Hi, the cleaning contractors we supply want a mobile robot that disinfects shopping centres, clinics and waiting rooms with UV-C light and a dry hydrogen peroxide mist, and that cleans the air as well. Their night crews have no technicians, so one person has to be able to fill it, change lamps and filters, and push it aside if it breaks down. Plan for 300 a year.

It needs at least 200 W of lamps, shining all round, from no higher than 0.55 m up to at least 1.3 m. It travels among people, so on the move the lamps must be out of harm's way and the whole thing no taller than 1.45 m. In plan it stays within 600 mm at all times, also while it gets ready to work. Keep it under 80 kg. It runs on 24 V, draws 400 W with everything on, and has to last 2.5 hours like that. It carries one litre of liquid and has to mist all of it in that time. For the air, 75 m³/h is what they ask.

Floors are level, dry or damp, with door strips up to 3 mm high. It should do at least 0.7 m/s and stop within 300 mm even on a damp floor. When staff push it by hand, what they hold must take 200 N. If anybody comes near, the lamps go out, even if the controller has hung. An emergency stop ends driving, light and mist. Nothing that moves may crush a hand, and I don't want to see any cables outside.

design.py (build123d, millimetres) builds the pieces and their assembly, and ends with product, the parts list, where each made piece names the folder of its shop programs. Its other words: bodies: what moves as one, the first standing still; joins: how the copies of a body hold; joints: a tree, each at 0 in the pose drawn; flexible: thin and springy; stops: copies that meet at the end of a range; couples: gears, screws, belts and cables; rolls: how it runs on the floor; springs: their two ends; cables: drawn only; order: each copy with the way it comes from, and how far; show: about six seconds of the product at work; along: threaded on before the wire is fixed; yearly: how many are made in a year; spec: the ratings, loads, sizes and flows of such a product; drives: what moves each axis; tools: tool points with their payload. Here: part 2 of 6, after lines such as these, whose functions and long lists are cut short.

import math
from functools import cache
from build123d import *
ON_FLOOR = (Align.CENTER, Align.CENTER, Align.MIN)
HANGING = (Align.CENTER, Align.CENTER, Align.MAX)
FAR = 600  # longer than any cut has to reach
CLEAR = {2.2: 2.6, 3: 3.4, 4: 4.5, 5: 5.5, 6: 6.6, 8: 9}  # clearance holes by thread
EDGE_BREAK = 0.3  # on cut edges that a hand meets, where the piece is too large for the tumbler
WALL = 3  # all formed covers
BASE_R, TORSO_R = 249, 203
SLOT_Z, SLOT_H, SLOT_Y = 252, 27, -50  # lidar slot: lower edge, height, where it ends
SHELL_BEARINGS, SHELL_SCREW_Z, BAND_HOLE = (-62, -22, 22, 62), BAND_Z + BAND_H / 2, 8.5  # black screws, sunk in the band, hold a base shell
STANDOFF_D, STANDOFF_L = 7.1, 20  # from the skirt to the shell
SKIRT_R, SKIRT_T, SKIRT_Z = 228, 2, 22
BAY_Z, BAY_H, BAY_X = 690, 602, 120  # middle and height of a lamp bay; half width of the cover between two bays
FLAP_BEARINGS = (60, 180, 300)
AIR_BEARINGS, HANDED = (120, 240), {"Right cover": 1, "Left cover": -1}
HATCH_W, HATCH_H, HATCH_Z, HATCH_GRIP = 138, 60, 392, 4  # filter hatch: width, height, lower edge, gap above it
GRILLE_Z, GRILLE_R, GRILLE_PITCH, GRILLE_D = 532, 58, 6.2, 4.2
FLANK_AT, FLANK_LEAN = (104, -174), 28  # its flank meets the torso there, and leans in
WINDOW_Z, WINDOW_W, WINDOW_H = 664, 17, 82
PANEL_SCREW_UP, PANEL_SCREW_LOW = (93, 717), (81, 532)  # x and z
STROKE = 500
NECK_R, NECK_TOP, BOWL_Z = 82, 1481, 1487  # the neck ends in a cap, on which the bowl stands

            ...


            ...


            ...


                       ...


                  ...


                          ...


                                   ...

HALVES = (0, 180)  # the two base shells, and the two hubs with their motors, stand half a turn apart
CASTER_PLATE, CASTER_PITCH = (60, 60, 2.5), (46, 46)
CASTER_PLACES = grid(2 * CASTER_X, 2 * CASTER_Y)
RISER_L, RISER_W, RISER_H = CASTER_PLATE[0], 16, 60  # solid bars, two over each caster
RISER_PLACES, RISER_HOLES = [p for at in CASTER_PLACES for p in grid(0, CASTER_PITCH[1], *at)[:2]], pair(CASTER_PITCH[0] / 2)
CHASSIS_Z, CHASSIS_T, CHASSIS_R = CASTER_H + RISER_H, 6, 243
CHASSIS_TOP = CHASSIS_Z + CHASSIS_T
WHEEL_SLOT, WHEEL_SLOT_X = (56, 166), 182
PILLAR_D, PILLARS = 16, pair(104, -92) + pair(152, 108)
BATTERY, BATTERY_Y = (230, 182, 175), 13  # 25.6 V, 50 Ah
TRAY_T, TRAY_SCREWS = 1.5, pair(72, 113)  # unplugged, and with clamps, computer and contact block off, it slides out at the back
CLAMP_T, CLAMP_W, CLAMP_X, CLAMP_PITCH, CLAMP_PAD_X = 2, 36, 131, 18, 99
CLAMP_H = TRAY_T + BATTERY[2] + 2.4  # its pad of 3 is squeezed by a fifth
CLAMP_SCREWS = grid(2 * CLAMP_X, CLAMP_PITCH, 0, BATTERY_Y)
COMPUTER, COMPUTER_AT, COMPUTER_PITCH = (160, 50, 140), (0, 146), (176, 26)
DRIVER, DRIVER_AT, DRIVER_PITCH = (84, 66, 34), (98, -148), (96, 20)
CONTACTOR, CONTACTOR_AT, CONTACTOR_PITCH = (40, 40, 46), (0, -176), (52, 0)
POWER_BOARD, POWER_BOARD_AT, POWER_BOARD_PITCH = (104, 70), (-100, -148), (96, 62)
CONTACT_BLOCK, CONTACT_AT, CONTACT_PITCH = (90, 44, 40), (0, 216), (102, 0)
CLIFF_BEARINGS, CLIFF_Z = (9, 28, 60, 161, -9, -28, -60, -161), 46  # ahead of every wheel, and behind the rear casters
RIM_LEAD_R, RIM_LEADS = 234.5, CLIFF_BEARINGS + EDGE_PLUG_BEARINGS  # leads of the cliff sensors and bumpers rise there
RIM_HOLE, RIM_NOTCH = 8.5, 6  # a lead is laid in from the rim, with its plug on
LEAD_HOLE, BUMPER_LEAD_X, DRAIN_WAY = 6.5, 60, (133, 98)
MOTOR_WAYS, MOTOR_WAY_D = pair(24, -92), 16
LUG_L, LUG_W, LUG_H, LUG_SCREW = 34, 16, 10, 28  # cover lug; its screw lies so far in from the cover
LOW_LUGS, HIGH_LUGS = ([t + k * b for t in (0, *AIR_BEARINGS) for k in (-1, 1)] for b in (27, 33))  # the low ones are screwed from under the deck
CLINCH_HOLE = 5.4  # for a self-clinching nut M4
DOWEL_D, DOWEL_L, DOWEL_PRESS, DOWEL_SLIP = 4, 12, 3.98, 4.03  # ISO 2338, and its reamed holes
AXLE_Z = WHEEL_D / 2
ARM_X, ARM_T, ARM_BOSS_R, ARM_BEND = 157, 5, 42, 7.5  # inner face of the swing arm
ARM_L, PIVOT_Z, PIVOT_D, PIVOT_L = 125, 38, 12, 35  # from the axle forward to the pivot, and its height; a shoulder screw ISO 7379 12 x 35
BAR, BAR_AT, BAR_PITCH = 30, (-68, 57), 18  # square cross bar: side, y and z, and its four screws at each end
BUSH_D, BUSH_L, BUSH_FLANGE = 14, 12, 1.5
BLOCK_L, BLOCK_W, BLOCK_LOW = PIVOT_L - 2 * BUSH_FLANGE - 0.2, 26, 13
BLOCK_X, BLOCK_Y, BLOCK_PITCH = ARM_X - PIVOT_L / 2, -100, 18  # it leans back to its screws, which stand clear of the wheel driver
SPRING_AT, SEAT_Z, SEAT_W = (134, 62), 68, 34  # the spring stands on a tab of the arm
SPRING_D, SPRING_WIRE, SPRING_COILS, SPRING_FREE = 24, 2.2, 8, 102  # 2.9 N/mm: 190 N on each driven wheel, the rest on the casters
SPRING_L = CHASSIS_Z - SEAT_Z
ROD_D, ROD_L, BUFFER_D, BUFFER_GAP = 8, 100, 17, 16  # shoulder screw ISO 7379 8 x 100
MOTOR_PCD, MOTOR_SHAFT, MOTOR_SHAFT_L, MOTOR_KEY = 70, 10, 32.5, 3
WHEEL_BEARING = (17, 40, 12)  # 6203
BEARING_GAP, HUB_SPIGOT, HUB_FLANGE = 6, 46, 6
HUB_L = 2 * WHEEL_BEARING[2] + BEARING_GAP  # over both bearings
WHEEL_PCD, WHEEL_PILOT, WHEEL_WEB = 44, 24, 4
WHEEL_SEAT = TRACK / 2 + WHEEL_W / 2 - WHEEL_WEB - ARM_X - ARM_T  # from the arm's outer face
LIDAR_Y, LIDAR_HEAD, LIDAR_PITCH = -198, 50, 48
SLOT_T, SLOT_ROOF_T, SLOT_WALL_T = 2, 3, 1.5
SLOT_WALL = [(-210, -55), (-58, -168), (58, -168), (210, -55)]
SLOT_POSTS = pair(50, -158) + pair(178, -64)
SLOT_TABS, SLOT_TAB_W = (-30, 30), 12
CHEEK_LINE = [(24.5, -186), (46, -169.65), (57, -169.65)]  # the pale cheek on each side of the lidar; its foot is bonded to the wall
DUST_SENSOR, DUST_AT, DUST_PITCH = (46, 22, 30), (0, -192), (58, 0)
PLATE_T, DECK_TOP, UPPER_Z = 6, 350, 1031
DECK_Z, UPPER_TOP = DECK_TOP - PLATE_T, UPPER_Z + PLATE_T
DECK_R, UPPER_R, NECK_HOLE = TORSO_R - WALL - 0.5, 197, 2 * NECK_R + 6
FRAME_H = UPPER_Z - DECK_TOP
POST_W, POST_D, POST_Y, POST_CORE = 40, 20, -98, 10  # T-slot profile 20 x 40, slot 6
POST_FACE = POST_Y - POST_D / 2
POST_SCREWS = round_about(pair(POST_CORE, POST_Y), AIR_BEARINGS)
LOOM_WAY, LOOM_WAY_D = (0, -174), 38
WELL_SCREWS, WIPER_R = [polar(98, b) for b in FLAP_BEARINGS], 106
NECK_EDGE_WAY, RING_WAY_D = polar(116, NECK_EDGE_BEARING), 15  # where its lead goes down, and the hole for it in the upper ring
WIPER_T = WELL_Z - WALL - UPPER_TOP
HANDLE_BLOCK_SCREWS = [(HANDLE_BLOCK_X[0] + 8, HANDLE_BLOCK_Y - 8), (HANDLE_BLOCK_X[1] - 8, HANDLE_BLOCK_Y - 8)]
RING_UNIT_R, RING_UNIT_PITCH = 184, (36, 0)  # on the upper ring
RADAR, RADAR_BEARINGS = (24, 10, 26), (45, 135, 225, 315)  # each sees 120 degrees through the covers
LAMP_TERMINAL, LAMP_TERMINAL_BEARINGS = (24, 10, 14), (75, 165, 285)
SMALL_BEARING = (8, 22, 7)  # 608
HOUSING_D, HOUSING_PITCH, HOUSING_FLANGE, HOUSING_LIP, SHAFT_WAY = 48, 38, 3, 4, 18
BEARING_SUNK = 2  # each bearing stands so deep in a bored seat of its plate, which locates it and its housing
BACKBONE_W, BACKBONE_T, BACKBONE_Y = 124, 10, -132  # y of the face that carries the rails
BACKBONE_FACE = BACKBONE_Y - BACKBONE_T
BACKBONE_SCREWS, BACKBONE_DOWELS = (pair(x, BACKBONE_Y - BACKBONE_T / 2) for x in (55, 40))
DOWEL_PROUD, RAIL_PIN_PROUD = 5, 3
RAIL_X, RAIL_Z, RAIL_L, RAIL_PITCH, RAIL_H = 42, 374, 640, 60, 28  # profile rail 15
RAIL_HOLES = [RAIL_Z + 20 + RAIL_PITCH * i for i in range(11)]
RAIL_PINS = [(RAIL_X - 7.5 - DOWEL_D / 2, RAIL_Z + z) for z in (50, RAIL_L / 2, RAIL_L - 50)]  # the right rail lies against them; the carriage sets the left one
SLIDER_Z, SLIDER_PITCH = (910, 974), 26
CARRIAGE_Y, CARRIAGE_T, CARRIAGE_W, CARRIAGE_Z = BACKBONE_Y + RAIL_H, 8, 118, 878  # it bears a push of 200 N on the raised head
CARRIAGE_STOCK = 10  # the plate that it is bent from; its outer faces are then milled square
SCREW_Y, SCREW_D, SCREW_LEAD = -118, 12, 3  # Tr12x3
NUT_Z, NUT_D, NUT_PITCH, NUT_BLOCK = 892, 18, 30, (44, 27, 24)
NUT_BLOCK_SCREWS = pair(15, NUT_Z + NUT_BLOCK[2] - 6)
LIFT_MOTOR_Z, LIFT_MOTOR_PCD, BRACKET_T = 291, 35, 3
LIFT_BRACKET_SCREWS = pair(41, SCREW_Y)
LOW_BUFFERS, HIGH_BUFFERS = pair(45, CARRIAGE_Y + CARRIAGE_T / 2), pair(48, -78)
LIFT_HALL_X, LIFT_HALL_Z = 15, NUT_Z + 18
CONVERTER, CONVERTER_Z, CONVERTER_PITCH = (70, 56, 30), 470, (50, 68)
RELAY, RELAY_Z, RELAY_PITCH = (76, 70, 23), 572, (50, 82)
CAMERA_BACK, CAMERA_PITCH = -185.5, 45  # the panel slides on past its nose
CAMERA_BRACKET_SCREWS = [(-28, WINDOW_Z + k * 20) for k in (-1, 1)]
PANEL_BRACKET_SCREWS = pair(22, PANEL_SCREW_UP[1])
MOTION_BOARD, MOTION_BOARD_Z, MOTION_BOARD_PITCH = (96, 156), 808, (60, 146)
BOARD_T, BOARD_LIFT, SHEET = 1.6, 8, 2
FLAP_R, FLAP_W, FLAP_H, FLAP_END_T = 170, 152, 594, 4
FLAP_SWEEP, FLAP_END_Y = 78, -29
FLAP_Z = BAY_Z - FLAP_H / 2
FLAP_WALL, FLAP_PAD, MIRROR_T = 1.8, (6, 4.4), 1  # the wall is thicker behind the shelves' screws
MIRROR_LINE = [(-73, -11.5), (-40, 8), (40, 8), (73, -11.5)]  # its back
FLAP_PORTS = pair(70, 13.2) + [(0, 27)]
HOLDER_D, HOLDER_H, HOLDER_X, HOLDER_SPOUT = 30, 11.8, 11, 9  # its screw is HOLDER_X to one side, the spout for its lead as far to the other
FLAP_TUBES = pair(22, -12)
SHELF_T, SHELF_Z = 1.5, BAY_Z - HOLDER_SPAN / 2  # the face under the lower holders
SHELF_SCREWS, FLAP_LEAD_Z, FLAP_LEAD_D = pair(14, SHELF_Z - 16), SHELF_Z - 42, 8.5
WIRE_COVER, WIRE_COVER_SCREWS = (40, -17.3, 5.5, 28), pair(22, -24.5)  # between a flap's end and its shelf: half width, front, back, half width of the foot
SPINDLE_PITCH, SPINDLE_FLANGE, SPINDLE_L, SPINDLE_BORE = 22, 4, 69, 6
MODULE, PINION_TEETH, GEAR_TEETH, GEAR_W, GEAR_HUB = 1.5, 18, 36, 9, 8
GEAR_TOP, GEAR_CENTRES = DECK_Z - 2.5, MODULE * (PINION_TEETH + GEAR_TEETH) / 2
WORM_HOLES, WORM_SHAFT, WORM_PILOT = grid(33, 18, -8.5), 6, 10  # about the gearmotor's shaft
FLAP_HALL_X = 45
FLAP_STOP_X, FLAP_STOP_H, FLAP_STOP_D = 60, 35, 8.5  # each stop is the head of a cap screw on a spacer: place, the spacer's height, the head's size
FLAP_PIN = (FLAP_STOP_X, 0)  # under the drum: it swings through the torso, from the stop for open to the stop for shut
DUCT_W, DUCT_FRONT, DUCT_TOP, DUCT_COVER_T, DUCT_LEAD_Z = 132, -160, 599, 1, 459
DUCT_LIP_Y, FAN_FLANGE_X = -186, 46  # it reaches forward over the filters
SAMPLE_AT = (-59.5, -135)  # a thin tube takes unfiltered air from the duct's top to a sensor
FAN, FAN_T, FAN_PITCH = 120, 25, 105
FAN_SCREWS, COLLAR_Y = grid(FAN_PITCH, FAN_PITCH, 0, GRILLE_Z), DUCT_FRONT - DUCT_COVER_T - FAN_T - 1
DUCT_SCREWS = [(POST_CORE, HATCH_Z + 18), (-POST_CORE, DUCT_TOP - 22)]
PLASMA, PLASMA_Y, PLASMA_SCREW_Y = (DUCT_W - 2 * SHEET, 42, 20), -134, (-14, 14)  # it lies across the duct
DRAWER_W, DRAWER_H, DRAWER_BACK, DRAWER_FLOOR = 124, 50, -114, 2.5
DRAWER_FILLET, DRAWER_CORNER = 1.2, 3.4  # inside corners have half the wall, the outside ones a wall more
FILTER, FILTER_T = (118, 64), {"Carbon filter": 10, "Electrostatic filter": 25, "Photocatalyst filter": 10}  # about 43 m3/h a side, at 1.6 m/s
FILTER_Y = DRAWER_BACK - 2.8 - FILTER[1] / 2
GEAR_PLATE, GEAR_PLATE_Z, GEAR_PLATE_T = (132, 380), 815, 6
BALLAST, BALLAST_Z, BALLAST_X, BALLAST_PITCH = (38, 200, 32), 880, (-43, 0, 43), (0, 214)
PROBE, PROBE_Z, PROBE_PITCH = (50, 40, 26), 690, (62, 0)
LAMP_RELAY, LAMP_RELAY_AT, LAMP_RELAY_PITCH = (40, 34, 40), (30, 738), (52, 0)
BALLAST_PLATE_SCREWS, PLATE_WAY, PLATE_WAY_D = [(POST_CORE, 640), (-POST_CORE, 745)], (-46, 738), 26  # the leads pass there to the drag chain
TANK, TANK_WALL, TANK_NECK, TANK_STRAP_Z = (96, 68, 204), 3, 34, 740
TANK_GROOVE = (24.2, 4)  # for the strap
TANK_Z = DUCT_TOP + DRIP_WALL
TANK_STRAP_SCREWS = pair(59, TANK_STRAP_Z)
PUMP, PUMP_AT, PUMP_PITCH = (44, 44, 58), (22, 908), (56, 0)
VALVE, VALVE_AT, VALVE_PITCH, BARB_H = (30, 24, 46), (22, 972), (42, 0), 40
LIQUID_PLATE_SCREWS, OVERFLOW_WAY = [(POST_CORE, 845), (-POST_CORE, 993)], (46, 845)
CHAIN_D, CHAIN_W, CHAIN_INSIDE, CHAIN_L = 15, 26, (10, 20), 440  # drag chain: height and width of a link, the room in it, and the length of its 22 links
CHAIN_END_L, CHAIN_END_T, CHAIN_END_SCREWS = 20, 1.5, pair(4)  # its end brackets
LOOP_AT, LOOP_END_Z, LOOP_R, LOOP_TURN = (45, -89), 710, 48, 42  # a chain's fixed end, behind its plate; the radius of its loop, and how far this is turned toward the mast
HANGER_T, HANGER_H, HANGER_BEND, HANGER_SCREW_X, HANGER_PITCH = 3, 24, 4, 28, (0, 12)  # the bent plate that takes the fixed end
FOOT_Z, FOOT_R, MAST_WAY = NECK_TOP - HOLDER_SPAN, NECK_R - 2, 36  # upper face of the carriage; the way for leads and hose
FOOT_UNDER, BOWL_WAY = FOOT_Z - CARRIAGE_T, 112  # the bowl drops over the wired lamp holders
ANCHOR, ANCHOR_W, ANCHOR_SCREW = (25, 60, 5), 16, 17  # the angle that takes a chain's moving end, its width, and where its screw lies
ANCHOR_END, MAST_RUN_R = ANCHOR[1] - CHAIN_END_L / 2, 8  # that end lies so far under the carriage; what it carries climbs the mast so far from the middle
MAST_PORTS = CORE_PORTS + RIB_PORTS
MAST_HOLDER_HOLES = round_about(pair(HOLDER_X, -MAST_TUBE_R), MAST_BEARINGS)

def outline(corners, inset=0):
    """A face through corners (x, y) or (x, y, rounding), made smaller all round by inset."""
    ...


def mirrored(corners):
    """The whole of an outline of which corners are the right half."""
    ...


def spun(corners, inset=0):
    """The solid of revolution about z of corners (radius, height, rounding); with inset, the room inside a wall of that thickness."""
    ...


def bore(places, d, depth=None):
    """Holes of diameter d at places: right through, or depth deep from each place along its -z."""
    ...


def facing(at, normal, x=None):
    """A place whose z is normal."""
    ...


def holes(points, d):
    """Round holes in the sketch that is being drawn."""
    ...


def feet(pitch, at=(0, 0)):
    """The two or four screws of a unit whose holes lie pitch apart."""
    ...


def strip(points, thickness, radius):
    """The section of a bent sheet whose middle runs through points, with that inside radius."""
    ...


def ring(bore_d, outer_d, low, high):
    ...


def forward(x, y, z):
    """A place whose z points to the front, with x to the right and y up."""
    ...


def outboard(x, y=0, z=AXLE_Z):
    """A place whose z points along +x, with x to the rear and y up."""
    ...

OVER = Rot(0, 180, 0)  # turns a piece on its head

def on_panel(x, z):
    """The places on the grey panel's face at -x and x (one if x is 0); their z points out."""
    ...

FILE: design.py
def drawer_rooms():
    """The filters' room and the one behind the hatch, rounded along the floor and up the corners.."""
    with BuildPart() as rooms:
        with BuildSketch(Plane.XY.offset(DRAWER_H)):
            add(outline(mirrored([(DRAWER_W / 2 - 2.2, DRAWER_BACK - 2.2), (DRAWER_W / 2 - 2.2, -FAR)])))
            Circle(TORSO_R - 3.6, mode=Mode.INTERSECT)
            with Locations((0, FILTER_Y - FILTER[1] / 2 - 1.4)):  # the wall in front of the filters
                Rectangle(DRAWER_W, 1.4, mode=Mode.SUBTRACT)
        extrude(amount=DRAWER_FLOOR - DRAWER_H, taper=0.55)
        fillet(rooms.edges().filter_by_position(Axis.Z, 1, DRAWER_H - 1), DRAWER_FILLET)
    return rooms.part


@cache
def make_filter_drawer():
    """Its front is the hatch."""
    with BuildPart() as drawer:
        with BuildSketch():
            Circle(TORSO_R)
            Circle(TORSO_R - 3.3, mode=Mode.SUBTRACT)
            Rectangle(HATCH_W, FAR, align=(Align.CENTER, Align.MAX), mode=Mode.INTERSECT)
        extrude(amount=HATCH_H, taper=0.55)
        with BuildSketch():
            add(outline(mirrored([(DRAWER_W / 2, DRAWER_BACK, DRAWER_CORNER), (DRAWER_W / 2, -FAR)])))
            Circle(TORSO_R - 1.5, mode=Mode.INTERSECT)
        extrude(amount=DRAWER_H, taper=0.55)
        fillet(drawer.edges(Select.NEW).filter_by_position(Axis.Z, 1, DRAWER_H - 1), DRAWER_FILLET)  # where the tray meets the hatch
        add(drawer_rooms(), mode=Mode.SUBTRACT)
        with BuildSketch():  # the air leaves through its floor
            with Locations((0, FILTER_Y)), GridLocations(22, 0, 5, 1):
                RectangleRounded(19, FILTER[1] - 10, 2)
        extrude(amount=DRAWER_FLOOR, mode=Mode.SUBTRACT)
    return drawer.part


# ======== The skirt, and the base inside it

BLOCK_SCREWS = [(k * BLOCK_X + x, BLOCK_Y) for k in (1, -1) for x, _ in pair(BLOCK_PITCH / 2)]


def make_chassis_plate():
    with BuildPart() as plate:
        with BuildSketch():
            Circle(CHASSIS_R)
            with Locations(*pair(WHEEL_SLOT_X)):
                RectangleRounded(*WHEEL_SLOT, 6, mode=Mode.SUBTRACT)
            with Locations(*pair(52, BATTERY_Y)):  # lightening, under the battery tray
                RectangleRounded(80, 130, 12, mode=Mode.SUBTRACT)
            holes([p for at in CASTER_PLACES for p in grid(*CASTER_PITCH, *at)], 6)
            holes(BLOCK_SCREWS, CLEAR[6])
            holes(pair(*SPRING_AT), 6)
            holes(PILLARS, CLEAR[8])
            holes(CLAMP_SCREWS, 5)
            holes(TRAY_SCREWS, 4)
            holes(feet(COMPUTER_PITCH, COMPUTER_AT) + feet(DRIVER_PITCH, DRIVER_AT) + feet(CONTACTOR_PITCH, CONTACTOR_AT) + feet(CONTACT_PITCH, CONTACT_AT), 4)
            holes(feet(POWER_BOARD_PITCH, POWER_BOARD_AT), 3)
            holes([polar(RIM_LEAD_R, b) for b in RIM_LEADS], RIM_HOLE)
            with Locations(*[Location(polar(RIM_LEAD_R, b), b) for b in RIM_LEADS]):
                Rectangle(RIM_NOTCH, 20, align=(Align.CENTER, Align.MAX), mode=Mode.SUBTRACT)
            holes([*MOTOR_WAYS, DRAIN_WAY], MOTOR_WAY_D)
        extrude(amount=CHASSIS_T)
    return plate.part


SKIRT_HOLES = [Rot(0, 0, h + b) * forward(0, -SKIRT_R - 1, SHELL_SCREW_Z) for h in HALVES for b in SHELL_BEARINGS]


def make_chassis_skirt():
    with BuildPart() as skirt:
        with BuildSketch(Plane.XY.offset(SKIRT_Z)):
            Circle(SKIRT_R)
            Circle(SKIRT_R - SKIRT_T, mode=Mode.SUBTRACT)
            Rectangle(0.2, FAR, align=(Align.CENTER, Align.MIN), mode=Mode.SUBTRACT)  # its seam, at the back
        extrude(amount=CHASSIS_Z - SKIRT_Z)
        chamfer(skirt.edges().filter_by(GeomType.CIRCLE).group_by(Axis.Z)[0], EDGE_BREAK)
        bore([Rot(0, 0, b) * forward(0, -SKIRT_R - 1, CLIFF_Z) for b in CLIFF_BEARINGS], CLEAR[3], 5)
        bore(SKIRT_HOLES, STANDOFF_D, 5)
    return skirt.part


@cache
def make_caster_riser():
    with BuildPart() as riser:
        Box(RISER_L, RISER_W, RISER_H, align=ON_FLOOR)
        bore(RISER_HOLES, CLEAR[6])
    return riser.part


def on_circle(pcd): return [polar(pcd / 2, b) for b in (45, 135, 225, 315)]


ARM_BAR_HOLES = grid(BAR_PITCH, BAR_PITCH, -BAR_AT[0], BAR_AT[1] - AXLE_Z)


@cache
def swing_arm_blank():
    """The left one. z runs outboard from its inner face, x to the front, y up; the axle is at the origin."""
    seat, tab, drop = SEAT_Z - AXLE_Z, (-SPRING_AT[1] - SEAT_W / 2, -SPRING_AT[1] + SEAT_W / 2), PIVOT_Z - AXLE_Z
    with BuildPart() as arm:
        with BuildSketch():
            Circle(ARM_BOSS_R)
            with Locations((ARM_L, drop)):
                Circle(15)
            add(outline([(-8, -32), (ARM_L - 3, drop - 14), (ARM_L + 7, drop + 13), (14, 34)]))
            add(outline([(0, seat + 14), (tab[1], seat + 14), (tab[1], seat + ARM_BEND), (tab[0], seat + ARM_BEND), (tab[0], 22, 10), (0, 32)]))
            holes([(0, 0)], HUB_SPIGOT + 0.4)
            holes(on_circle(MOTOR_PCD), CLEAR[5])
            holes([(ARM_L, drop)], 10.2)
        extrude(amount=ARM_T)
        with BuildSketch(Plane.YZ.offset(tab[0])):
            add(strip([(seat + ARM_BEND + 1, ARM_T / 2), (seat - ARM_T / 2, ARM_T / 2), (seat - ARM_T / 2, SPRING_AT[0] - ARM_X - 16)], ARM_T, ARM_BEND))
        extrude(amount=SEAT_W)
        with BuildSketch(Plane((-SPRING_AT[1], seat, SPRING_AT[0] - ARM_X), x_dir=(1, 0, 0), z_dir=(0, 1, 0))):
            SlotOverall(ROD_D + 8, ROD_D + 1.5)
        extrude(amount=-ARM_T, mode=Mode.SUBTRACT)
    return arm.part


@cache
def make_swing_arm():
    """The cross bar's screws are sunk, because the tyre runs past them."""
    with BuildPart() as arm:
        add(swing_arm_blank())
        with Locations(*[(*p, ARM_T) for p in ARM_BAR_HOLES]):
            CounterSinkHole(CLEAR[5] / 2, 11.2 / 2, ARM_T, 90)  # ISO 10642 M5
    return arm.part


def make_right_swing_arm():
    return mirror(make_swing_arm(), about=Plane.YZ)


def make_cross_bar():
    """Along z, between the arms."""
    with BuildPart() as bar:
        Box(BAR, BAR, 2 * ARM_X)
        bore([end * Pos(x, y, ARM_X) for end in (Location(), OVER) for x, y in grid(BAR_PITCH, BAR_PITCH)], 5, 15)
    return bar.part


@cache
def make_pivot_block():
    """About the pivot."""
    half, high, lean = BLOCK_W / 2, CHASSIS_Z - PIVOT_Z, ARM_L + BLOCK_Y
    with BuildPart() as block:
        with BuildSketch(Plane.YZ):
            add(outline([(-half, -BLOCK_LOW), (half, -BLOCK_LOW), (lean + half, high - 20), (lean + half, high), (lean - 2 * half, high), (-half, BLOCK_LOW)]))
        extrude(amount=BLOCK_L / 2, both=True)
        bore([outboard(0, 0, 0)], BUSH_D)
        chamfer(block.edges().filter_by(GeomType.CIRCLE), 0.4)
        bore([(x, y, high) for x, y in pair(BLOCK_PITCH / 2, lean)], 6, 18)
    return block.part


@cache
def make_wheel_bearing_housing():
    """z runs outboard from the arm's outer face. Two 6203 go in from behind, up to its lip."""
    seat, spigot = WHEEL_BEARING[1] / 2, HUB_SPIGOT / 2
    with BuildPart() as housing:
        add(spun([(seat + 0.5, -4), (spigot - 0.5, -4), (spigot, -3.5), (spigot, 0), (ARM_BOSS_R, 0), (ARM_BOSS_R, HUB_FLANGE), (seat + 5, HUB_FLANGE),
                  (seat + 5, HUB_L + 1.5), (seat + 4.5, HUB_L + 2), (seat - 2.5, HUB_L + 2), (seat - 2.5, HUB_L), (seat, HUB_L), (seat, -3.5)]))
        bore(on_circle(MOTOR_PCD), CLEAR[5])
    return housing.part


@cache
def make_bearing_spacer():
    return ring(WHEEL_BEARING[1] - 5, WHEEL_BEARING[1] - 0.2, 0, BEARING_GAP)


CLIP_GROOVE = (16.2, 1.1)  # DIN 471, 17 x 1
AXLE_LINE = [(MOTOR_SHAFT / 2 + 0.5, -3.5), (8, -3.5), (8.5, -3), (8.5, HUB_L), (11, HUB_L), (11, WHEEL_SEAT - 6), (29, WHEEL_SEAT - 6), (29, WHEEL_SEAT),
             (WHEEL_PILOT / 2 - 0.03, WHEEL_SEAT), (WHEEL_PILOT / 2 - 0.03, WHEEL_SEAT + 3), (WHEEL_PILOT / 2 - 0.5, WHEEL_SEAT + 3.5),
             (7, WHEEL_SEAT + 3.5), (7, HUB_L - 2), (MOTOR_SHAFT / 2, HUB_L - 2), (MOTOR_SHAFT / 2, -3)]
KEYWAY_TO = MOTOR_SHAFT / 2 + 1.4  # DIN 6885, 3 x 3


@cache
def make_wheel_axle():
    with BuildPart() as axle:
        add(spun(AXLE_LINE))
        add(ring(CLIP_GROOVE[0], 20, -CLIP_GROOVE[1], 0), mode=Mode.SUBTRACT)
        Box(KEYWAY_TO, MOTOR_KEY, FAR, align=(Align.MIN, Align.CENTER, Align.CENTER), mode=Mode.SUBTRACT)
        bore(on_circle(WHEEL_PCD), 6)
    return axle.part


@cache
def make_suspension_spring():
    return ring(SPRING_D - 2 * SPRING_WIRE, SPRING_D, 0, SPRING_L)


@cache
def make_pillar():
    length, r = DECK_Z - CHASSIS_TOP, PILLAR_D / 2
    with BuildPart() as pillar:
        add(spun([(0, 0), (r - 0.5, 0), (r, 0.5), (r, length - 0.5), (r - 0.5, length), (0, length)]))
        bore([Pos(0, 0, length), OVER], 8, 22)
    return pillar.part


def make_battery_tray():
    half, screws = BATTERY[1] / 2 + 2 + TRAY_T / 2, [(x, y - BATTERY_Y) for x, y in TRAY_SCREWS]
    with BuildPart() as tray:
        with BuildSketch(Plane.YZ):
            add(strip([(-half, 18), (-half, TRAY_T / 2), (half, TRAY_T / 2), (half, 18)], TRAY_T, TRAY_T))
        extrude(amount=55, both=True)
        with BuildSketch():
            RectangleRounded(BATTERY[0], BATTERY[1] - 12, 8)
            with Locations(*[(x, y + 7) for x, y in screws]):  # two tongues at the back
                RectangleRounded(22, 40, 4, align=(Align.CENTER, Align.MAX))
            holes(screws, CLEAR[4])
        extrude(amount=TRAY_T)
    return tray.part


def hat(half_in, height, toe, thickness):
    """The section of a strap over something 2 x half_in wide and height high, with its feet on y = 0."""
    x, mid = half_in + thickness / 2, thickness / 2
    return strip([(-toe, mid), (-x, mid), (-x, height + mid), (x, height + mid), (x, mid), (toe, mid)], thickness, thickness)


@cache
def make_battery_clamp():
    """The right one, about the battery's middle."""
    x, mid = BATTERY[0] / 2 + 1 + CLAMP_T / 2, CLAMP_T / 2
    with BuildPart() as clamp:
        with BuildSketch(Plane.XZ):
            add(strip([(CLAMP_X + 9, mid), (x, mid), (x, CLAMP_H + mid), (CLAMP_PAD_X - 11, CLAMP_H + mid)], CLAMP_T, CLAMP_T))
        extrude(amount=CLAMP_W / 2, both=True)
        bore(feet((0, CLAMP_PITCH), (CLAMP_X, 0)), CLEAR[5])
    return clamp.part


def slot_plan(radius):
    """The part of a disc that lies in front of the lidar slot's wall, with a margin behind it."""
    with BuildSketch() as plan:
        Circle(radius)
        add(outline(mirrored([(48, -146, 10), (180, -49, 10), (FAR, -49), (FAR, -FAR)])), mode=Mode.INTERSECT)
        holes(SLOT_POSTS, CLEAR[4])
    return plan.sketch


def slot_floor_blank():
    with BuildPart() as floor:
        with BuildSketch():
            add(slot_plan(236.5))
            holes([(0, LIDAR_Y)], LIDAR_HEAD + 2)
            holes(grid(LIDAR_PITCH, LIDAR_PITCH, 0, LIDAR_Y), CLEAR[3])
            with Locations(*[(x, SLOT_WALL[1][1]) for x in SLOT_TABS]):
                Rectangle(SLOT_TAB_W + 0.3, SLOT_WALL_T + 0.5, mode=Mode.SUBTRACT)
        extrude(amount=SLOT_T)
    return floor.part


def make_slot_floor():
    with BuildPart() as floor:
        add(slot_floor_blank())
        chamfer([e for face in floor.faces().filter_by(Axis.Z) for e in face.outer_wire().edges()], EDGE_BREAK)
    return floor.part


def make_slot_roof():
    with BuildPart() as roof:
        with BuildSketch():
            add(slot_plan(220))
            holes(feet(DUST_PITCH, DUST_AT), 3)
        extrude(amount=SLOT_ROOF_T)
    return roof.part


def make_slot_wall():
    with BuildPart() as wall:
        with BuildSketch():
            add(strip(SLOT_WALL, SLOT_WALL_T, SLOT_WALL_T))
        extrude(amount=SLOT_H)
        with Locations(*[(x, SLOT_WALL[1][1], 0) for x in SLOT_TABS]):
            Box(SLOT_TAB_W, SLOT_WALL_T, SLOT_T, align=HANGING)
    return wall.part


@cache
def make_lidar_cheek():
    with BuildPart() as cheek:
        with BuildSketch():
            add(strip(CHEEK_LINE, SLOT_WALL_T, SLOT_WALL_T))
        extrude(amount=SLOT_H / 2 - 0.5, both=True)
    return cheek.part


# ======== Frame of the torso and the lift

SHAFTS = [polar(FLAP_R, b) for b in FLAP_BEARINGS] + [(0, SCREW_Y)]
HOUSING_SCREWS = round_about(pair(HOUSING_PITCH / 2, -FLAP_R), FLAP_BEARINGS) + pair(HOUSING_PITCH / 2, SCREW_Y)
LOW_LUG_SCREWS, HIGH_LUG_SCREWS = ([polar(TORSO_R - WALL - LUG_SCREW, b) for b in lugs] for lugs in (LOW_LUGS, HIGH_LUGS))
WORM_SCREWS = round_about([(y, GEAR_CENTRES - FLAP_R - x) for x, y in WORM_HOLES], FLAP_BEARINGS)
FLAP_HALLS = round_about(pair(FLAP_HALL_X, -FLAP_R), FLAP_BEARINGS)
FLAP_STOPS = round_about(pair(FLAP_STOP_X, -FLAP_R - (FLAP_STOP_D + DOWEL_D) / 2), FLAP_BEARINGS)
UPPER_HANDLE_SCREWS = round_about(HANDLE_BLOCK_SCREWS, AIR_BEARINGS[:1]) + round_about([(-x, y) for x, y in HANDLE_BLOCK_SCREWS], AIR_BEARINGS[1:])


WORM_PILOTS, WORM_SEAT = [polar(FLAP_R - GEAR_CENTRES, b) for b in FLAP_BEARINGS], WORM_PILOT + 0.03
RING_UNIT_SCREWS = round_about(feet(RING_UNIT_PITCH, (0, -RING_UNIT_R)), RADAR_BEARINGS + LAMP_TERMINAL_BEARINGS)


def deck_blank():
    with BuildPart() as deck:
        with BuildSketch():
            Circle(DECK_R)
            holes([(0, 0)], 96)
            holes([LOOM_WAY], LOOM_WAY_D)
            holes(round_about([(0, -148)], AIR_BEARINGS), 60)  # air for the cleaners
            holes(SHAFTS, SHAFT_WAY)
            holes(PILLARS, CLEAR[8])
            holes(POST_SCREWS + BACKBONE_SCREWS, CLEAR[5])
            holes(BACKBONE_DOWELS, DOWEL_SLIP)
            holes(LOW_LUG_SCREWS, CLEAR[4])
            holes(WORM_SCREWS, CLEAR[3])
            holes(HOUSING_SCREWS + SLOT_POSTS + LOW_BUFFERS, 4)
            holes(LIFT_BRACKET_SCREWS + FLAP_STOPS, 5)
            holes(FLAP_HALLS, 8.4)
        extrude(amount=PLATE_T)
    return deck.part


def make_deck():
    """The bearings' seats and the flap motors' pilots are bored in one set-up, which fixes the gears' centres."""
    with BuildPart() as deck:
        add(deck_blank())
        bore([(*p, PLATE_T) for p in SHAFTS], SMALL_BEARING[1], BEARING_SUNK)
        bore(WORM_PILOTS, WORM_SEAT)
    return deck.part


def upper_ring_blank():
    with BuildPart() as plate:
        with BuildSketch():
            Circle(UPPER_R)
            add(outline(mirrored([(24, -147, 6), (24, -165), (FAR, -165), (FAR, -FAR)])), mode=Mode.SUBTRACT)  # clear of the slope and the stop button
            holes([(0, 0)], NECK_HOLE)
            holes(round_about([(0, -150)], AIR_BEARINGS), 60)
            holes(SHAFTS, SHAFT_WAY)
            holes([NECK_EDGE_WAY], RING_WAY_D)
            holes(BACKBONE_SCREWS + UPPER_HANDLE_SCREWS, CLEAR[5])
            holes(BACKBONE_DOWELS, DOWEL_SLIP)
            holes(HIGH_LUG_SCREWS, CLEAR[4])
            holes(HOUSING_SCREWS + WELL_SCREWS + HIGH_BUFFERS, 4)
            holes(RING_UNIT_SCREWS, 3)
        extrude(amount=PLATE_T)
    return plate.part


def make_upper_ring():
    with BuildPart() as plate:
        add(upper_ring_blank())
        bore([Pos(*p) * OVER for p in SHAFTS], SMALL_BEARING[1], BEARING_SUNK)
        with Locations(*[(*p, PLATE_T) for p in POST_SCREWS]):
            CounterSinkHole(CLEAR[5] / 2, 11.2 / 2, counter_sink_angle=90)  # ISO 10642 M5
    return plate.part


def make_neck_wiper():
    with BuildPart() as wiper:
        with BuildSketch():
            Circle(WIPER_R)
            holes([(0, 0)], 2 * NECK_R + 2)
            holes(WELL_SCREWS, CLEAR[6])  # wide, so that it is set round the mast
        extrude(amount=WIPER_T)
    return wiper.part


def post_section():
    slot = outline(mirrored([(3.1, 1), (3.1, -1.8), (5.5, -1.8), (5.5, -3.4), (2.8, -6.1)]))
    with BuildSketch() as section:
        RectangleRounded(POST_W, POST_D, 1.5)
        with Locations(*[Location((x, k * POST_D / 2), 90 - 90 * k) for x, _ in pair(POST_CORE) for k in (-1, 1)], *[Location((k * POST_W / 2, 0), -90 * k) for k in (-1, 1)]):
            add(slot, mode=Mode.SUBTRACT)
        add(outline([(-2.7, 8.2), (-2.7, 5.9), (-6, 2.7), (-6, -2.7), (-2.7, -5.9), (-2.7, -8.2), (2.7, -8.2), (2.7, -5.9), (6, -2.7), (6, 2.7), (2.7, 5.9), (2.7, 8.2)]), mode=Mode.SUBTRACT)
        holes(pair(POST_CORE), 4.2)
    return section.sketch


def profile(section, length, ports, d):
    """A length of an extruded section, with its screw ports tapped at both ends."""
    with BuildPart() as bar:
        extrude(section, amount=length)
        bore([at for p in ports for at in (Pos(*p, length), Pos(*p, 0) * OVER)], d, 14)
    return bar.part


@cache
def make_post():
    return profile(post_section(), FRAME_H, pair(POST_CORE), 5)


def backbone_blank(extra=0):
    """Drawn as seen from the front, with y at the height that it has in the robot; extra is left on both ends for milling."""
    with BuildPart() as plate:
        with BuildSketch():
            with Locations((0, DECK_TOP - extra)):
                Rectangle(BACKBONE_W, FRAME_H + 2 * extra, align=(Align.CENTER, Align.MIN))
            with Locations((0, DECK_TOP), (0, UPPER_Z)):  # clear of the screw's bearing housings
                RectangleRounded(HOUSING_D + 8, 44, 6, mode=Mode.SUBTRACT)
            with Locations((0, MOTION_BOARD_Z), (0, 962)):
                RectangleRounded(44, 70, 10, mode=Mode.SUBTRACT)
        extrude(amount=BACKBONE_T)
    return plate.part


def make_backbone():
    ends = lambda points: [facing((x, z, BACKBONE_T / 2), (0, way, 0)) for x, _ in points for z, way in ((DECK_TOP, -1), (UPPER_Z, 1))]
    with BuildPart() as plate:
        add(backbone_blank())
        bore([p for z in RAIL_HOLES for p in pair(RAIL_X, z)], 4)
        bore(RAIL_PINS, DOWEL_PRESS)
        bore(feet(CONVERTER_PITCH, (0, CONVERTER_Z)) + feet(RELAY_PITCH, (0, RELAY_Z)) + CAMERA_BRACKET_SCREWS + PANEL_BRACKET_SCREWS, 4)
        bore(feet(MOTION_BOARD_PITCH, (0, MOTION_BOARD_Z)), 3)
        bore([(LIFT_HALL_X, LIFT_HALL_Z), (LIFT_HALL_X, LIFT_HALL_Z - STROKE)], 8)  # M8 x 1
        bore(ends(BACKBONE_SCREWS), 5, 16)
        bore(ends(BACKBONE_DOWELS), DOWEL_PRESS, DOWEL_L - DOWEL_PROUD + 2)
    return plate.part


def flanged_housing(count):
    """Holds count 608 bearings between its lip and their seat in the plate that it is screwed to."""
    seat, high = SMALL_BEARING[1] / 2, count * SMALL_BEARING[2] - BEARING_SUNK
    with BuildPart() as housing:
        add(spun([(seat + 0.4, 0), (HOUSING_D / 2, 0), (HOUSING_D / 2, HOUSING_FLANGE), (seat + 3, HOUSING_FLANGE), (seat + 3, high + HOUSING_LIP - 0.5),
                  (seat + 2.5, high + HOUSING_LIP), (SHAFT_WAY / 2, high + HOUSING_LIP), (SHAFT_WAY / 2, high), (seat, high), (seat, 0.4)]))
        bore(pair(HOUSING_PITCH / 2), CLEAR[4])
    return housing.part


@cache
def make_bearing_housing():
    return flanged_housing(1)


def make_thrust_housing():
    return flanged_housing(2)


def make_lift_motor_bracket():
    """Its feet are at z = 0; it hangs under the deck."""
    drop = DECK_Z - LIFT_MOTOR_Z - BRACKET_T
    with BuildPart() as bracket:
        with BuildSketch(Plane.XZ):
            add(hat(26, drop, LIFT_BRACKET_SCREWS[1][0] + 8, BRACKET_T))
        extrude(amount=22, both=True)
        bore([(0, 0)], 25.2)
        bore(on_circle(LIFT_MOTOR_PCD), CLEAR[4])
        bore(pair(LIFT_BRACKET_SCREWS[1][0]), CLEAR[5])
    return bracket.part


SLIDER_SCREWS = [p for z in SLIDER_Z for x, _ in pair(RAIL_X) for p in grid(SLIDER_PITCH, SLIDER_PITCH, x, z)]
LOOPS = [Rot(0, 0, b) * Pos(k * LOOP_AT[0], LOOP_AT[1]) * Rot(0, 0, k * LOOP_TURN) for k, b in zip((1, -1), AIR_BEARINGS)]  # at each chain's fixed end, with y toward the moving one
ANCHORS = [loop * Pos(0, 2 * LOOP_R + CHAIN_D / 2, FOOT_UNDER) for loop in LOOPS]

def carriage_blank():
    mid, level = CARRIAGE_Y + CARRIAGE_T - CARRIAGE_STOCK / 2, CARRIAGE_STOCK / 2 - CARRIAGE_T
    with BuildPart() as blank:
        with BuildSketch(Plane.YZ):
            add(strip([(mid, CARRIAGE_Z - FOOT_Z), (mid, level), (-50, level)], CARRIAGE_STOCK, 1.5 * CARRIAGE_STOCK))
        extrude(amount=CARRIAGE_W / 2, both=True)
        with BuildSketch(Plane.XY.offset(-CARRIAGE_T)):
            Circle(FOOT_R)
        extrude(amount=CARRIAGE_STOCK)
        bore([(0, 0, CARRIAGE_STOCK)], MAST_WAY, 2 * CARRIAGE_STOCK)
    return blank.part


def make_mast_carriage():
    """One bent plate: its leg rides on the four sliders, its table, at z = 0, carries the mast. Both are milled, so that the mast stands plumb."""
    with BuildPart() as carriage:
        add(carriage_blank())
        split(bisect_by=Plane.XY, keep=Keep.BOTTOM)
        split(bisect_by=Plane.XZ.offset(-CARRIAGE_Y), keep=Keep.BOTTOM)
        bore([(*p, 1) for p in MAST_PORTS + MAST_HOLDER_HOLES], CLEAR[4], 10)
        bore([at * Pos(0, ANCHOR_SCREW, CARRIAGE_T + 1 - FOOT_Z) for at in ANCHORS], 5, 10)
        bore([forward(x, CARRIAGE_Y - 1, z - FOOT_Z) for x, z in SLIDER_SCREWS + NUT_BLOCK_SCREWS], CLEAR[4], 10)
    return carriage.part


@cache
def make_chain_anchor():
    """A slice of angle, its foot on z = 0; the chain's end bracket lies on y = 0."""
    foot, leg, wall = ANCHOR
    with BuildPart() as anchor:
        with BuildSketch(Plane.YZ):
            add(outline([(0, 0), (foot, 0), (foot, wall), (wall, wall), (wall, leg), (0, leg)]))
        extrude(amount=ANCHOR_W / 2, both=True)
        bore([(0, ANCHOR_SCREW, wall)], CLEAR[5], wall)
        bore([forward(x, 0, ANCHOR_END) for x, _ in CHAIN_END_SCREWS], 3, wall)
    return anchor.part


@cache
def make_chain_hanger():
    """Its foot lies on the back of a side's plate, as if that were at the front."""
    wing, foot = Pos(*LOOP_AT) * Rot(0, 0, LOOP_TURN) * Pos(0, -(CHAIN_D + HANGER_T) / 2), POST_FACE + HANGER_T / 2
    along = lambda s: tuple((wing * Pos(s, 0)).position)[:2]
    with BuildPart() as hanger:
        with BuildSketch():
            add(strip([(POST_W / 2 + 1, foot), along((foot - wing.position.Y) / sin(LOOP_TURN)), along(CHAIN_W / 2 - HANGER_T)], HANGER_T, HANGER_BEND))
        extrude(amount=HANGER_H / 2, both=True)
        bore([forward(x, 0, z) for x, z in feet(HANGER_PITCH, (HANGER_SCREW_X, 0))], CLEAR[4])
        bore([wing * forward(x, 0, 0) for x, _ in CHAIN_END_SCREWS], 3)
    return hanger.part


def make_nut_block():
    """About the screw's axis, standing on the nut's flange."""
    w, d, h = NUT_BLOCK
    back = CARRIAGE_Y - SCREW_Y
    with BuildPart() as block:
        with Locations((0, back, 0)):
            Box(w, d, h, align=(Align.CENTER, Align.MAX, Align.MIN))
        bore([(0, 0)], NUT_D + 0.1)
        chamfer(block.edges().filter_by(GeomType.CIRCLE), 0.4)
        bore([Pos(*p, 0) * OVER for p in pair(NUT_PITCH / 2)], 4, 12)
        bore([facing((x, back, z - NUT_Z), (0, 1, 0)) for x, z in NUT_BLOCK_SCREWS], 4, 14)
        bore([forward(LIFT_HALL_X, back - d, LIFT_HALL_Z - NUT_Z)], 6.1, 3)  # for the magnet
    return block.part


def make_camera_bracket():
    foot, seat = BACKBONE_FACE - SHEET / 2, CAMERA_BACK + SHEET / 2
    with BuildPart() as bracket:
        with BuildSketch():
            add(strip([(-36, foot), (-16, foot), (-16, seat), (10, seat)], SHEET, SHEET))
        extrude(amount=30, both=True)
        bore([forward(x, 0, z - WINDOW_Z) for x, z in CAMERA_BRACKET_SCREWS], CLEAR[4])
        bore([forward(0, 0, k * CAMERA_PITCH / 2) for k in (-1, 1)], CLEAR[3])
    return bracket.part


PANEL_NUTS = [facing((at.position.X, at.position.Y, 0), (k * cos(FLANK_LEAN), -sin(FLANK_LEAN), 0)) for k, at in zip((-1, 1), on_panel(*PANEL_SCREW_UP))]


def make_panel_bracket():
    """Its ends lie inside the flanks of the grey panel."""
    (x, y, _), deep = PANEL_NUTS[1].position, WALL + SHEET / 2
    end = lambda s: (x - deep * cos(FLANK_LEAN) - s * sin(FLANK_LEAN), y + deep * sin(FLANK_LEAN) - s * cos(FLANK_LEAN))
    right = [(42, BACKBONE_FACE - SHEET / 2), end(-9), end(6)]
    with BuildPart() as bracket:
        with BuildSketch():
            add(strip([(-a, b) for a, b in right[::-1]] + right, SHEET, SHEET))
        extrude(amount=9, both=True)
        bore([forward(a, 0, 0) for a, _ in PANEL_BRACKET_SCREWS], CLEAR[4])
        bore(PANEL_NUTS, CLINCH_HOLE, 8)
    return bracket.part


# ======== Lamp flaps

def flap_section():
    """Skin on one side, the bed of the mirror on the other."""
    (tip, tip_y), flat = MIRROR_LINE[-1], MIRROR_LINE[-2]
    with BuildSketch() as solid:
        add(outline(mirrored([flat, (tip, tip_y), (FLAP_W / 2, tip_y), (FLAP_W / 2, FLAP_SWEEP)])))
        with Locations((0, -FLAP_R)):
            Circle(TORSO_R, mode=Mode.INTERSECT)
    with BuildSketch() as section:
        add(solid.sketch)
        add(offset(solid.sketch, -FLAP_WALL, kind=Kind.INTERSECTION, mode=Mode.PRIVATE), mode=Mode.SUBTRACT)
        with Locations(*FLAP_PORTS):
            Circle(5.6)
        with Locations(*[(x, MIRROR_LINE[1][1]) for x, _ in SHELF_SCREWS]):
            Rectangle(*FLAP_PAD, align=(Align.CENTER, Align.MIN))
        add(solid.sketch, mode=Mode.INTERSECT)
        holes(FLAP_PORTS, 3.3)
    return section.sketch


def both_ends(points):
    """Points (x, z) near a flap's lower end, and their twins near the upper one."""
    return points + [(-x, 2 * BAY_Z - z) for x, z in points]


@cache
def make_flap_body():
    low = FLAP_Z + FLAP_END_T
    with BuildPart() as body:
        add(profile(flap_section(), FLAP_H - 2 * FLAP_END_T, FLAP_PORTS, 4))
        bore([forward(x, 0, z - low) for x, z in both_ends(SHELF_SCREWS)], 2.3, 14)
        bore([forward(x, 0, z - low) for x, z in both_ends([(0, FLAP_LEAD_Z)])], FLAP_LEAD_D, 12)
    return body.part


def mirror_blank():
    (x0, y0), (x1, y1) = MIRROR_LINE[-2:]
    lean = math.degrees(math.atan2(y0 - y1, x1 - x0))
    right = [(x0 - MIRROR_T / 2 * tan(lean / 2), y0 - MIRROR_T / 2), (x1 - MIRROR_T / 2 * sin(lean), y1 - MIRROR_T / 2 * cos(lean))]
    with BuildPart() as sheet:
        with BuildSketch():
            add(strip([(-x, y) for x, y in right[::-1]] + right, MIRROR_T, MIRROR_T))
        extrude(amount=FLAP_H / 2 - FLAP_END_T - 0.5, both=True)
        bore([forward(x, 0, z - BAY_Z) for x, z in both_ends(SHELF_SCREWS)], CLEAR[3])
        bore([forward(x, 0, z - BAY_Z) for x, z in both_ends([(0, FLAP_LEAD_Z)])], FLAP_LEAD_D)
    return sheet.part


@cache
def make_flap_mirror():
    with BuildPart() as sheet:
        add(mirror_blank())
        rim = [sheet.faces().sort_by(axis)[end] for axis in (Axis.X, Axis.Z) for end in (0, -1)]
        chamfer([e for face in rim for e in face.edges() if sum(e in other.edges() for other in rim) == 1], EDGE_BREAK)
    return sheet.part


@cache
def make_flap_end():
    with BuildPart() as end:
        with BuildSketch() as plan:
            Circle(FLAP_SWEEP)
            with Locations((0, -FLAP_R)):
                Circle(TORSO_R, mode=Mode.INTERSECT)
            with Locations((0, FLAP_END_Y)):
                Rectangle(FAR, FAR, align=(Align.CENTER, Align.MIN), mode=Mode.INTERSECT)
            fillet(plan.vertices().group_by(Axis.Y)[0], 6)
            holes(FLAP_PORTS, CLEAR[4])
            holes(pair(SPINDLE_PITCH / 2), 4)
            holes([FLAP_PIN], DOWEL_PRESS)
            holes(WIRE_COVER_SCREWS, 3)
            holes([(0, 0)], 9.2)
        extrude(amount=FLAP_END_T)
    return end.part


SHELF_BACK = MIRROR_LINE[1][1] - MIRROR_T


@cache
def make_lamp_shelf():
    """The holders stand on z = 0; its leg is screwed through the mirror into the flap's body."""
    with BuildPart() as shelf:
        with BuildSketch(Plane.YZ):
            add(strip([(SHELF_BACK - SHELF_T / 2, -24), (SHELF_BACK - SHELF_T / 2, -SHELF_T / 2), (-10, -SHELF_T / 2)], SHELF_T, SHELF_T))
        extrude(amount=36, both=True)
        with BuildSketch():
            add(outline(mirrored([(46, 2), (70, -12, 4), (64, FLAP_END_Y + 1, 4)])))
        extrude(amount=-SHELF_T)
        bore([(x + dx, y) for x, y in FLAP_TUBES for dx in (-HOLDER_X, HOLDER_X)], CLEAR[4])
        bore([forward(x, 0, z - SHELF_Z) for x, z in SHELF_SCREWS], CLEAR[3])
    return shelf.part


@cache
def make_wire_cover():
    """It stands on the inner face of a flap's end, which is z = 0, and hides the lamp leads up to the shelf."""
    side, front, back, foot = WIRE_COVER
    with BuildPart() as cover:
        with BuildSketch():
            add(strip([(-side, back), (-side, front), (side, front), (side, back)], MIRROR_T, MIRROR_T))
        extrude(amount=SHELF_Z - SHELF_T - 0.5 - FLAP_Z - FLAP_END_T)
        with Locations((0, front)):  # room for the foot's bend
            Box(2 * foot + 1, 3 * MIRROR_T, 2 * MIRROR_T, align=ON_FLOOR, mode=Mode.SUBTRACT)
        with BuildSketch(Plane.YZ):
            add(strip([(front, 8), (front, MIRROR_T / 2), (FLAP_END_Y + 0.5, MIRROR_T / 2)], MIRROR_T, MIRROR_T))
        extrude(amount=foot, both=True)
        bore(WIRE_COVER_SCREWS, CLEAR[3])
    return cover.part


SPINDLE_SHOULDER = FLAP_Z - DECK_TOP - SMALL_BEARING[2] + BEARING_SUNK
SPINDLE_FLAT = (3.5, 10)  # from the axis, and length
DRIVE_STEM, UPPER_STEM = 8.005, 7.98  # k5 in the lower bearing, sliding in the upper one


def spindle_line(stem, inside):
    r = stem / 2
    return [(inside / 2, -2), (4.1, -2), (4.5, -1.6), (4.5, 0), (15.5, 0), (15.5, SPINDLE_FLANGE), (5.75, SPINDLE_FLANGE), (5.75, SPINDLE_SHOULDER),
            (r, SPINDLE_SHOULDER), (r, SPINDLE_L - 0.4), (r - 0.4, SPINDLE_L), (inside / 2, SPINDLE_L)]


@cache
def make_drive_spindle():
    """Solid, with a flat for the gear's set screw."""
    with BuildPart() as spindle:
        add(spun(spindle_line(DRIVE_STEM, 0)))
        bore(pair(SPINDLE_PITCH / 2), CLEAR[4])
        with Locations((0, -SPINDLE_FLAT[0], SPINDLE_L)):
            Box(10, 5, SPINDLE_FLAT[1], align=(Align.CENTER, Align.MAX, Align.MAX), mode=Mode.SUBTRACT)
    return spindle.part


@cache
def make_upper_spindle():
    """Hollow for the lamp leads."""
    with BuildPart() as spindle:
        add(spun(spindle_line(UPPER_STEM, SPINDLE_BORE)))
        bore(pair(SPINDLE_PITCH / 2), CLEAR[4])
    return spindle.part


BACKLASH = 0.1


def gear_outline(teeth):
    """Involute teeth of 20 degrees, one of them on +x."""
    pitch = MODULE * teeth / 2
    base, root, tip = pitch * cos(20), pitch - 1.25 * MODULE, pitch + MODULE
    involute = lambda r: math.degrees(math.tan(a := math.acos(min(base / r, 1))) - a)
    half = lambda r: 90 / teeth - math.degrees(BACKLASH / 2 / pitch) + involute(pitch) - involute(r)
    point = lambda r, a: (r * cos(a), r * sin(a))
    low = root + 0.4 * MODULE
    with BuildSketch() as face:
        with BuildLine():
            for a in (360 * i / teeth for i in range(teeth)):
                for k in (-1, 1):
                    Spline(*[point(r, a + k * half(r)) for r in (low, (low + pitch) / 2, pitch, (pitch + tip) / 2, tip)])
                Line(point(tip, a - half(tip)), point(tip, a + half(tip)))
                gap = 180 / teeth - half(low)
                Spline(*[point(r, a + 180 / teeth + k * gap) for r, k in ((low, -1), (root + 0.15, -0.65), (root, 0), (root + 0.15, 0.65), (low, 1))])
        make_face()
    return face.sketch


def gear_blank_line(teeth, shaft, hub):
    tip = MODULE * (teeth + 2) / 2
    return [(shaft / 2 + 0.4, 0), (tip, 0), (tip, GEAR_W), (hub / 2, GEAR_W), (hub / 2, GEAR_W + GEAR_HUB - 0.5), (hub / 2 - 0.5, GEAR_W + GEAR_HUB), (shaft / 2 + 0.02, GEAR_W + GEAR_HUB), (shaft / 2 + 0.02, 0.4)]


def spur_gear(teeth, shaft, hub):
    with BuildPart() as gear:
        extrude(gear_outline(teeth), amount=GEAR_W)
        with Locations((0, 0, GEAR_W)):
            Cylinder(hub / 2 + 1, GEAR_HUB, align=ON_FLOOR)
        add(spun([(r + 1 if r > hub / 2 + 1 else r, z) for r, z in gear_blank_line(teeth, shaft, hub)]), mode=Mode.INTERSECT)
        bore([forward(0, -hub / 2, GEAR_W + GEAR_HUB / 2)], 4, hub / 2)
    return gear.part


GEAR, PINION = (GEAR_TEETH, SMALL_BEARING[0], 22), (PINION_TEETH, WORM_SHAFT, 18)  # teeth, shaft, hub


@cache
def make_flap_gear():
    return spur_gear(*GEAR)


@cache
def make_flap_pinion():
    return spur_gear(*PINION)


# ======== Air cleaners, ballasts and the liquid

DUCT_MOUTH = HATCH_Z + DRAWER_H + 4.2  # the drawer goes in under this


@cache
def make_air_duct():
    side, back, lip = DUCT_W / 2 - SHEET / 2, POST_FACE - SHEET / 2, DUCT_FRONT + SHEET / 2
    low, high, edge = HATCH_Z + SHEET + 4, DUCT_TOP - DUCT_COVER_T, DUCT_FRONT + 2 * SHEET + 2
    with BuildPart() as duct:
        with BuildSketch(Plane.XY.offset(low)):  # back, sides, and the flanges for the fan
            add(strip([(-FAN_FLANGE_X, lip), (-side, lip), (-side, back), (side, back), (side, lip), (FAN_FLANGE_X, lip)], SHEET, SHEET))
        extrude(amount=high - low)
        for z, upright in ((DUCT_MOUTH + SHEET, Align.MAX), (high - SHEET, Align.MIN)):
            with Locations((0, edge, z)):
                Box(FAR, 20, FAR, align=(Align.CENTER, Align.MAX, upright), mode=Mode.SUBTRACT)
        with Locations(*[(x, edge, low) for x, _ in pair(side)]):  # the sides go on beside the filters
            Box(SHEET, edge - DUCT_LIP_Y, DUCT_MOUTH - low, align=(Align.CENTER, Align.MAX, Align.MIN))
        for k in (-1, 1):  # ledges for the drawer
            with BuildSketch(Plane.XZ.offset(-POST_FACE + 8)):
                add(strip([(k * side, low + 2), (k * side, HATCH_Z - SHEET / 2), (k * (side - 11), HATCH_Z - SHEET / 2)], SHEET, SHEET))
            extrude(amount=POST_FACE - DUCT_LIP_Y - 14)
        bore([forward(x, 0, z) for x, z in DUCT_SCREWS], CLEAR[4])
        bore([forward(x, 0, z) for x, z in FAN_SCREWS], CLINCH_HOLE)
        bore([outboard(0, PLASMA_Y + y, DUCT_LEAD_Z) for y in PLASMA_SCREW_Y], CLEAR[3])
    return duct.part


@cache
def make_duct_cover():
    """Shuts the duct's front and top, so that the fan blows through the filters."""
    front, top, lip = DUCT_FRONT - DUCT_COVER_T / 2, DUCT_TOP - DUCT_COVER_T / 2, DUCT_MOUTH + DUCT_COVER_T / 2
    with BuildPart() as cover:
        with BuildSketch(Plane.YZ):
            add(strip([(DUCT_LIP_Y, lip), (front, lip), (front, top), (POST_FACE - 0.5, top)], DUCT_COVER_T, DUCT_COVER_T))
        extrude(amount=DUCT_W / 2, both=True)
        bore([forward(0, 0, GRILLE_Z)], FAN - 6)
        bore([forward(x, 0, z) for x, z in FAN_SCREWS], CLEAR[4])
        bore([forward(0, 0, DUCT_LEAD_Z)], LEAD_HOLE)
        bore([(*SAMPLE_AT, DUCT_TOP)], LEAD_HOLE, DUCT_COVER_T)
    return cover.part


COLLAR_R = GRILLE_R + 2.6


@cache
def make_fan_collar():
    """Bonded round the grille, it leads room air to the fan. z runs outward from its flat face."""
    with BuildPart() as collar:
        add(spun([(GRILLE_R, 0), (COLLAR_R, 0), (COLLAR_R - 0.3, 14), (GRILLE_R + 0.3, 14)]))
        with Locations(Location((0, 0, COLLAR_Y), (90, 0, 0))):
            Cylinder(TORSO_R - WALL - 0.15, FAR, mode=Mode.INTERSECT)
    return collar.part


def gear_plate(screws, tapped, way, hand):
    """Drawn as seen from outside, with y at the height that it has in the robot."""
    with BuildPart() as plate:
        with BuildSketch():
            with Locations((0, GEAR_PLATE_Z)):
                RectangleRounded(*GEAR_PLATE, 6)
            holes(screws, CLEAR[4])
            holes(tapped, 4)
            holes([way], PLATE_WAY_D)
            holes(feet(HANGER_PITCH, (hand * HANGER_SCREW_X, LOOP_END_Z)), 4)
        extrude(amount=GEAR_PLATE_T)
    return plate.part


BALLAST_SCREWS = [p for x in BALLAST_X for p in feet(BALLAST_PITCH, (x, BALLAST_Z))] + feet(PROBE_PITCH, (0, PROBE_Z)) + feet(LAMP_RELAY_PITCH, LAMP_RELAY_AT)
LIQUID_SCREWS = feet(PUMP_PITCH, PUMP_AT) + feet(VALVE_PITCH, VALVE_AT) + TANK_STRAP_SCREWS


def make_ballast_plate():
    return gear_plate(BALLAST_PLATE_SCREWS, BALLAST_SCREWS, PLATE_WAY, HANDED["Left cover"])


def make_liquid_plate():
    return gear_plate(LIQUID_PLATE_SCREWS, LIQUID_SCREWS, OVERFLOW_WAY, HANDED["Right cover"])


def tank_body(inset):
    with BuildPart() as body:
        with Locations((0, 0, inset)):
            Box(*[size - 2 * inset for size in TANK], align=ON_FLOOR)
        fillet(body.edges(), 12 - inset)
        with BuildSketch(Plane.YZ):
            w, floor, z = TANK_GROOVE[0] / 2, TANK_GROOVE[1] - TANK[1] / 2, TANK_STRAP_Z - TANK_Z
            add(outline([(floor, z - w), (floor, z + w), (floor - 12, z + w + 2), (floor - 12, z - w - 2)]))
            if inset:
                offset(amount=inset)
        extrude(amount=TANK[0], both=True, mode=Mode.SUBTRACT)
        with Locations((0, 0, TANK[2] - 10)):
            Cylinder(TANK_NECK / 2 - inset, 30 - inset, align=ON_FLOOR)
        fillet(body.edges().group_by(Axis.Z)[-1], 4.5 - inset)
        fillet(body.edges().filter_by(GeomType.CIRCLE).filter_by(lambda e: abs(e.radius - TANK_NECK / 2 + inset) < 0.01).sort_by(Axis.Z)[0], 2 + inset)
    return body.part
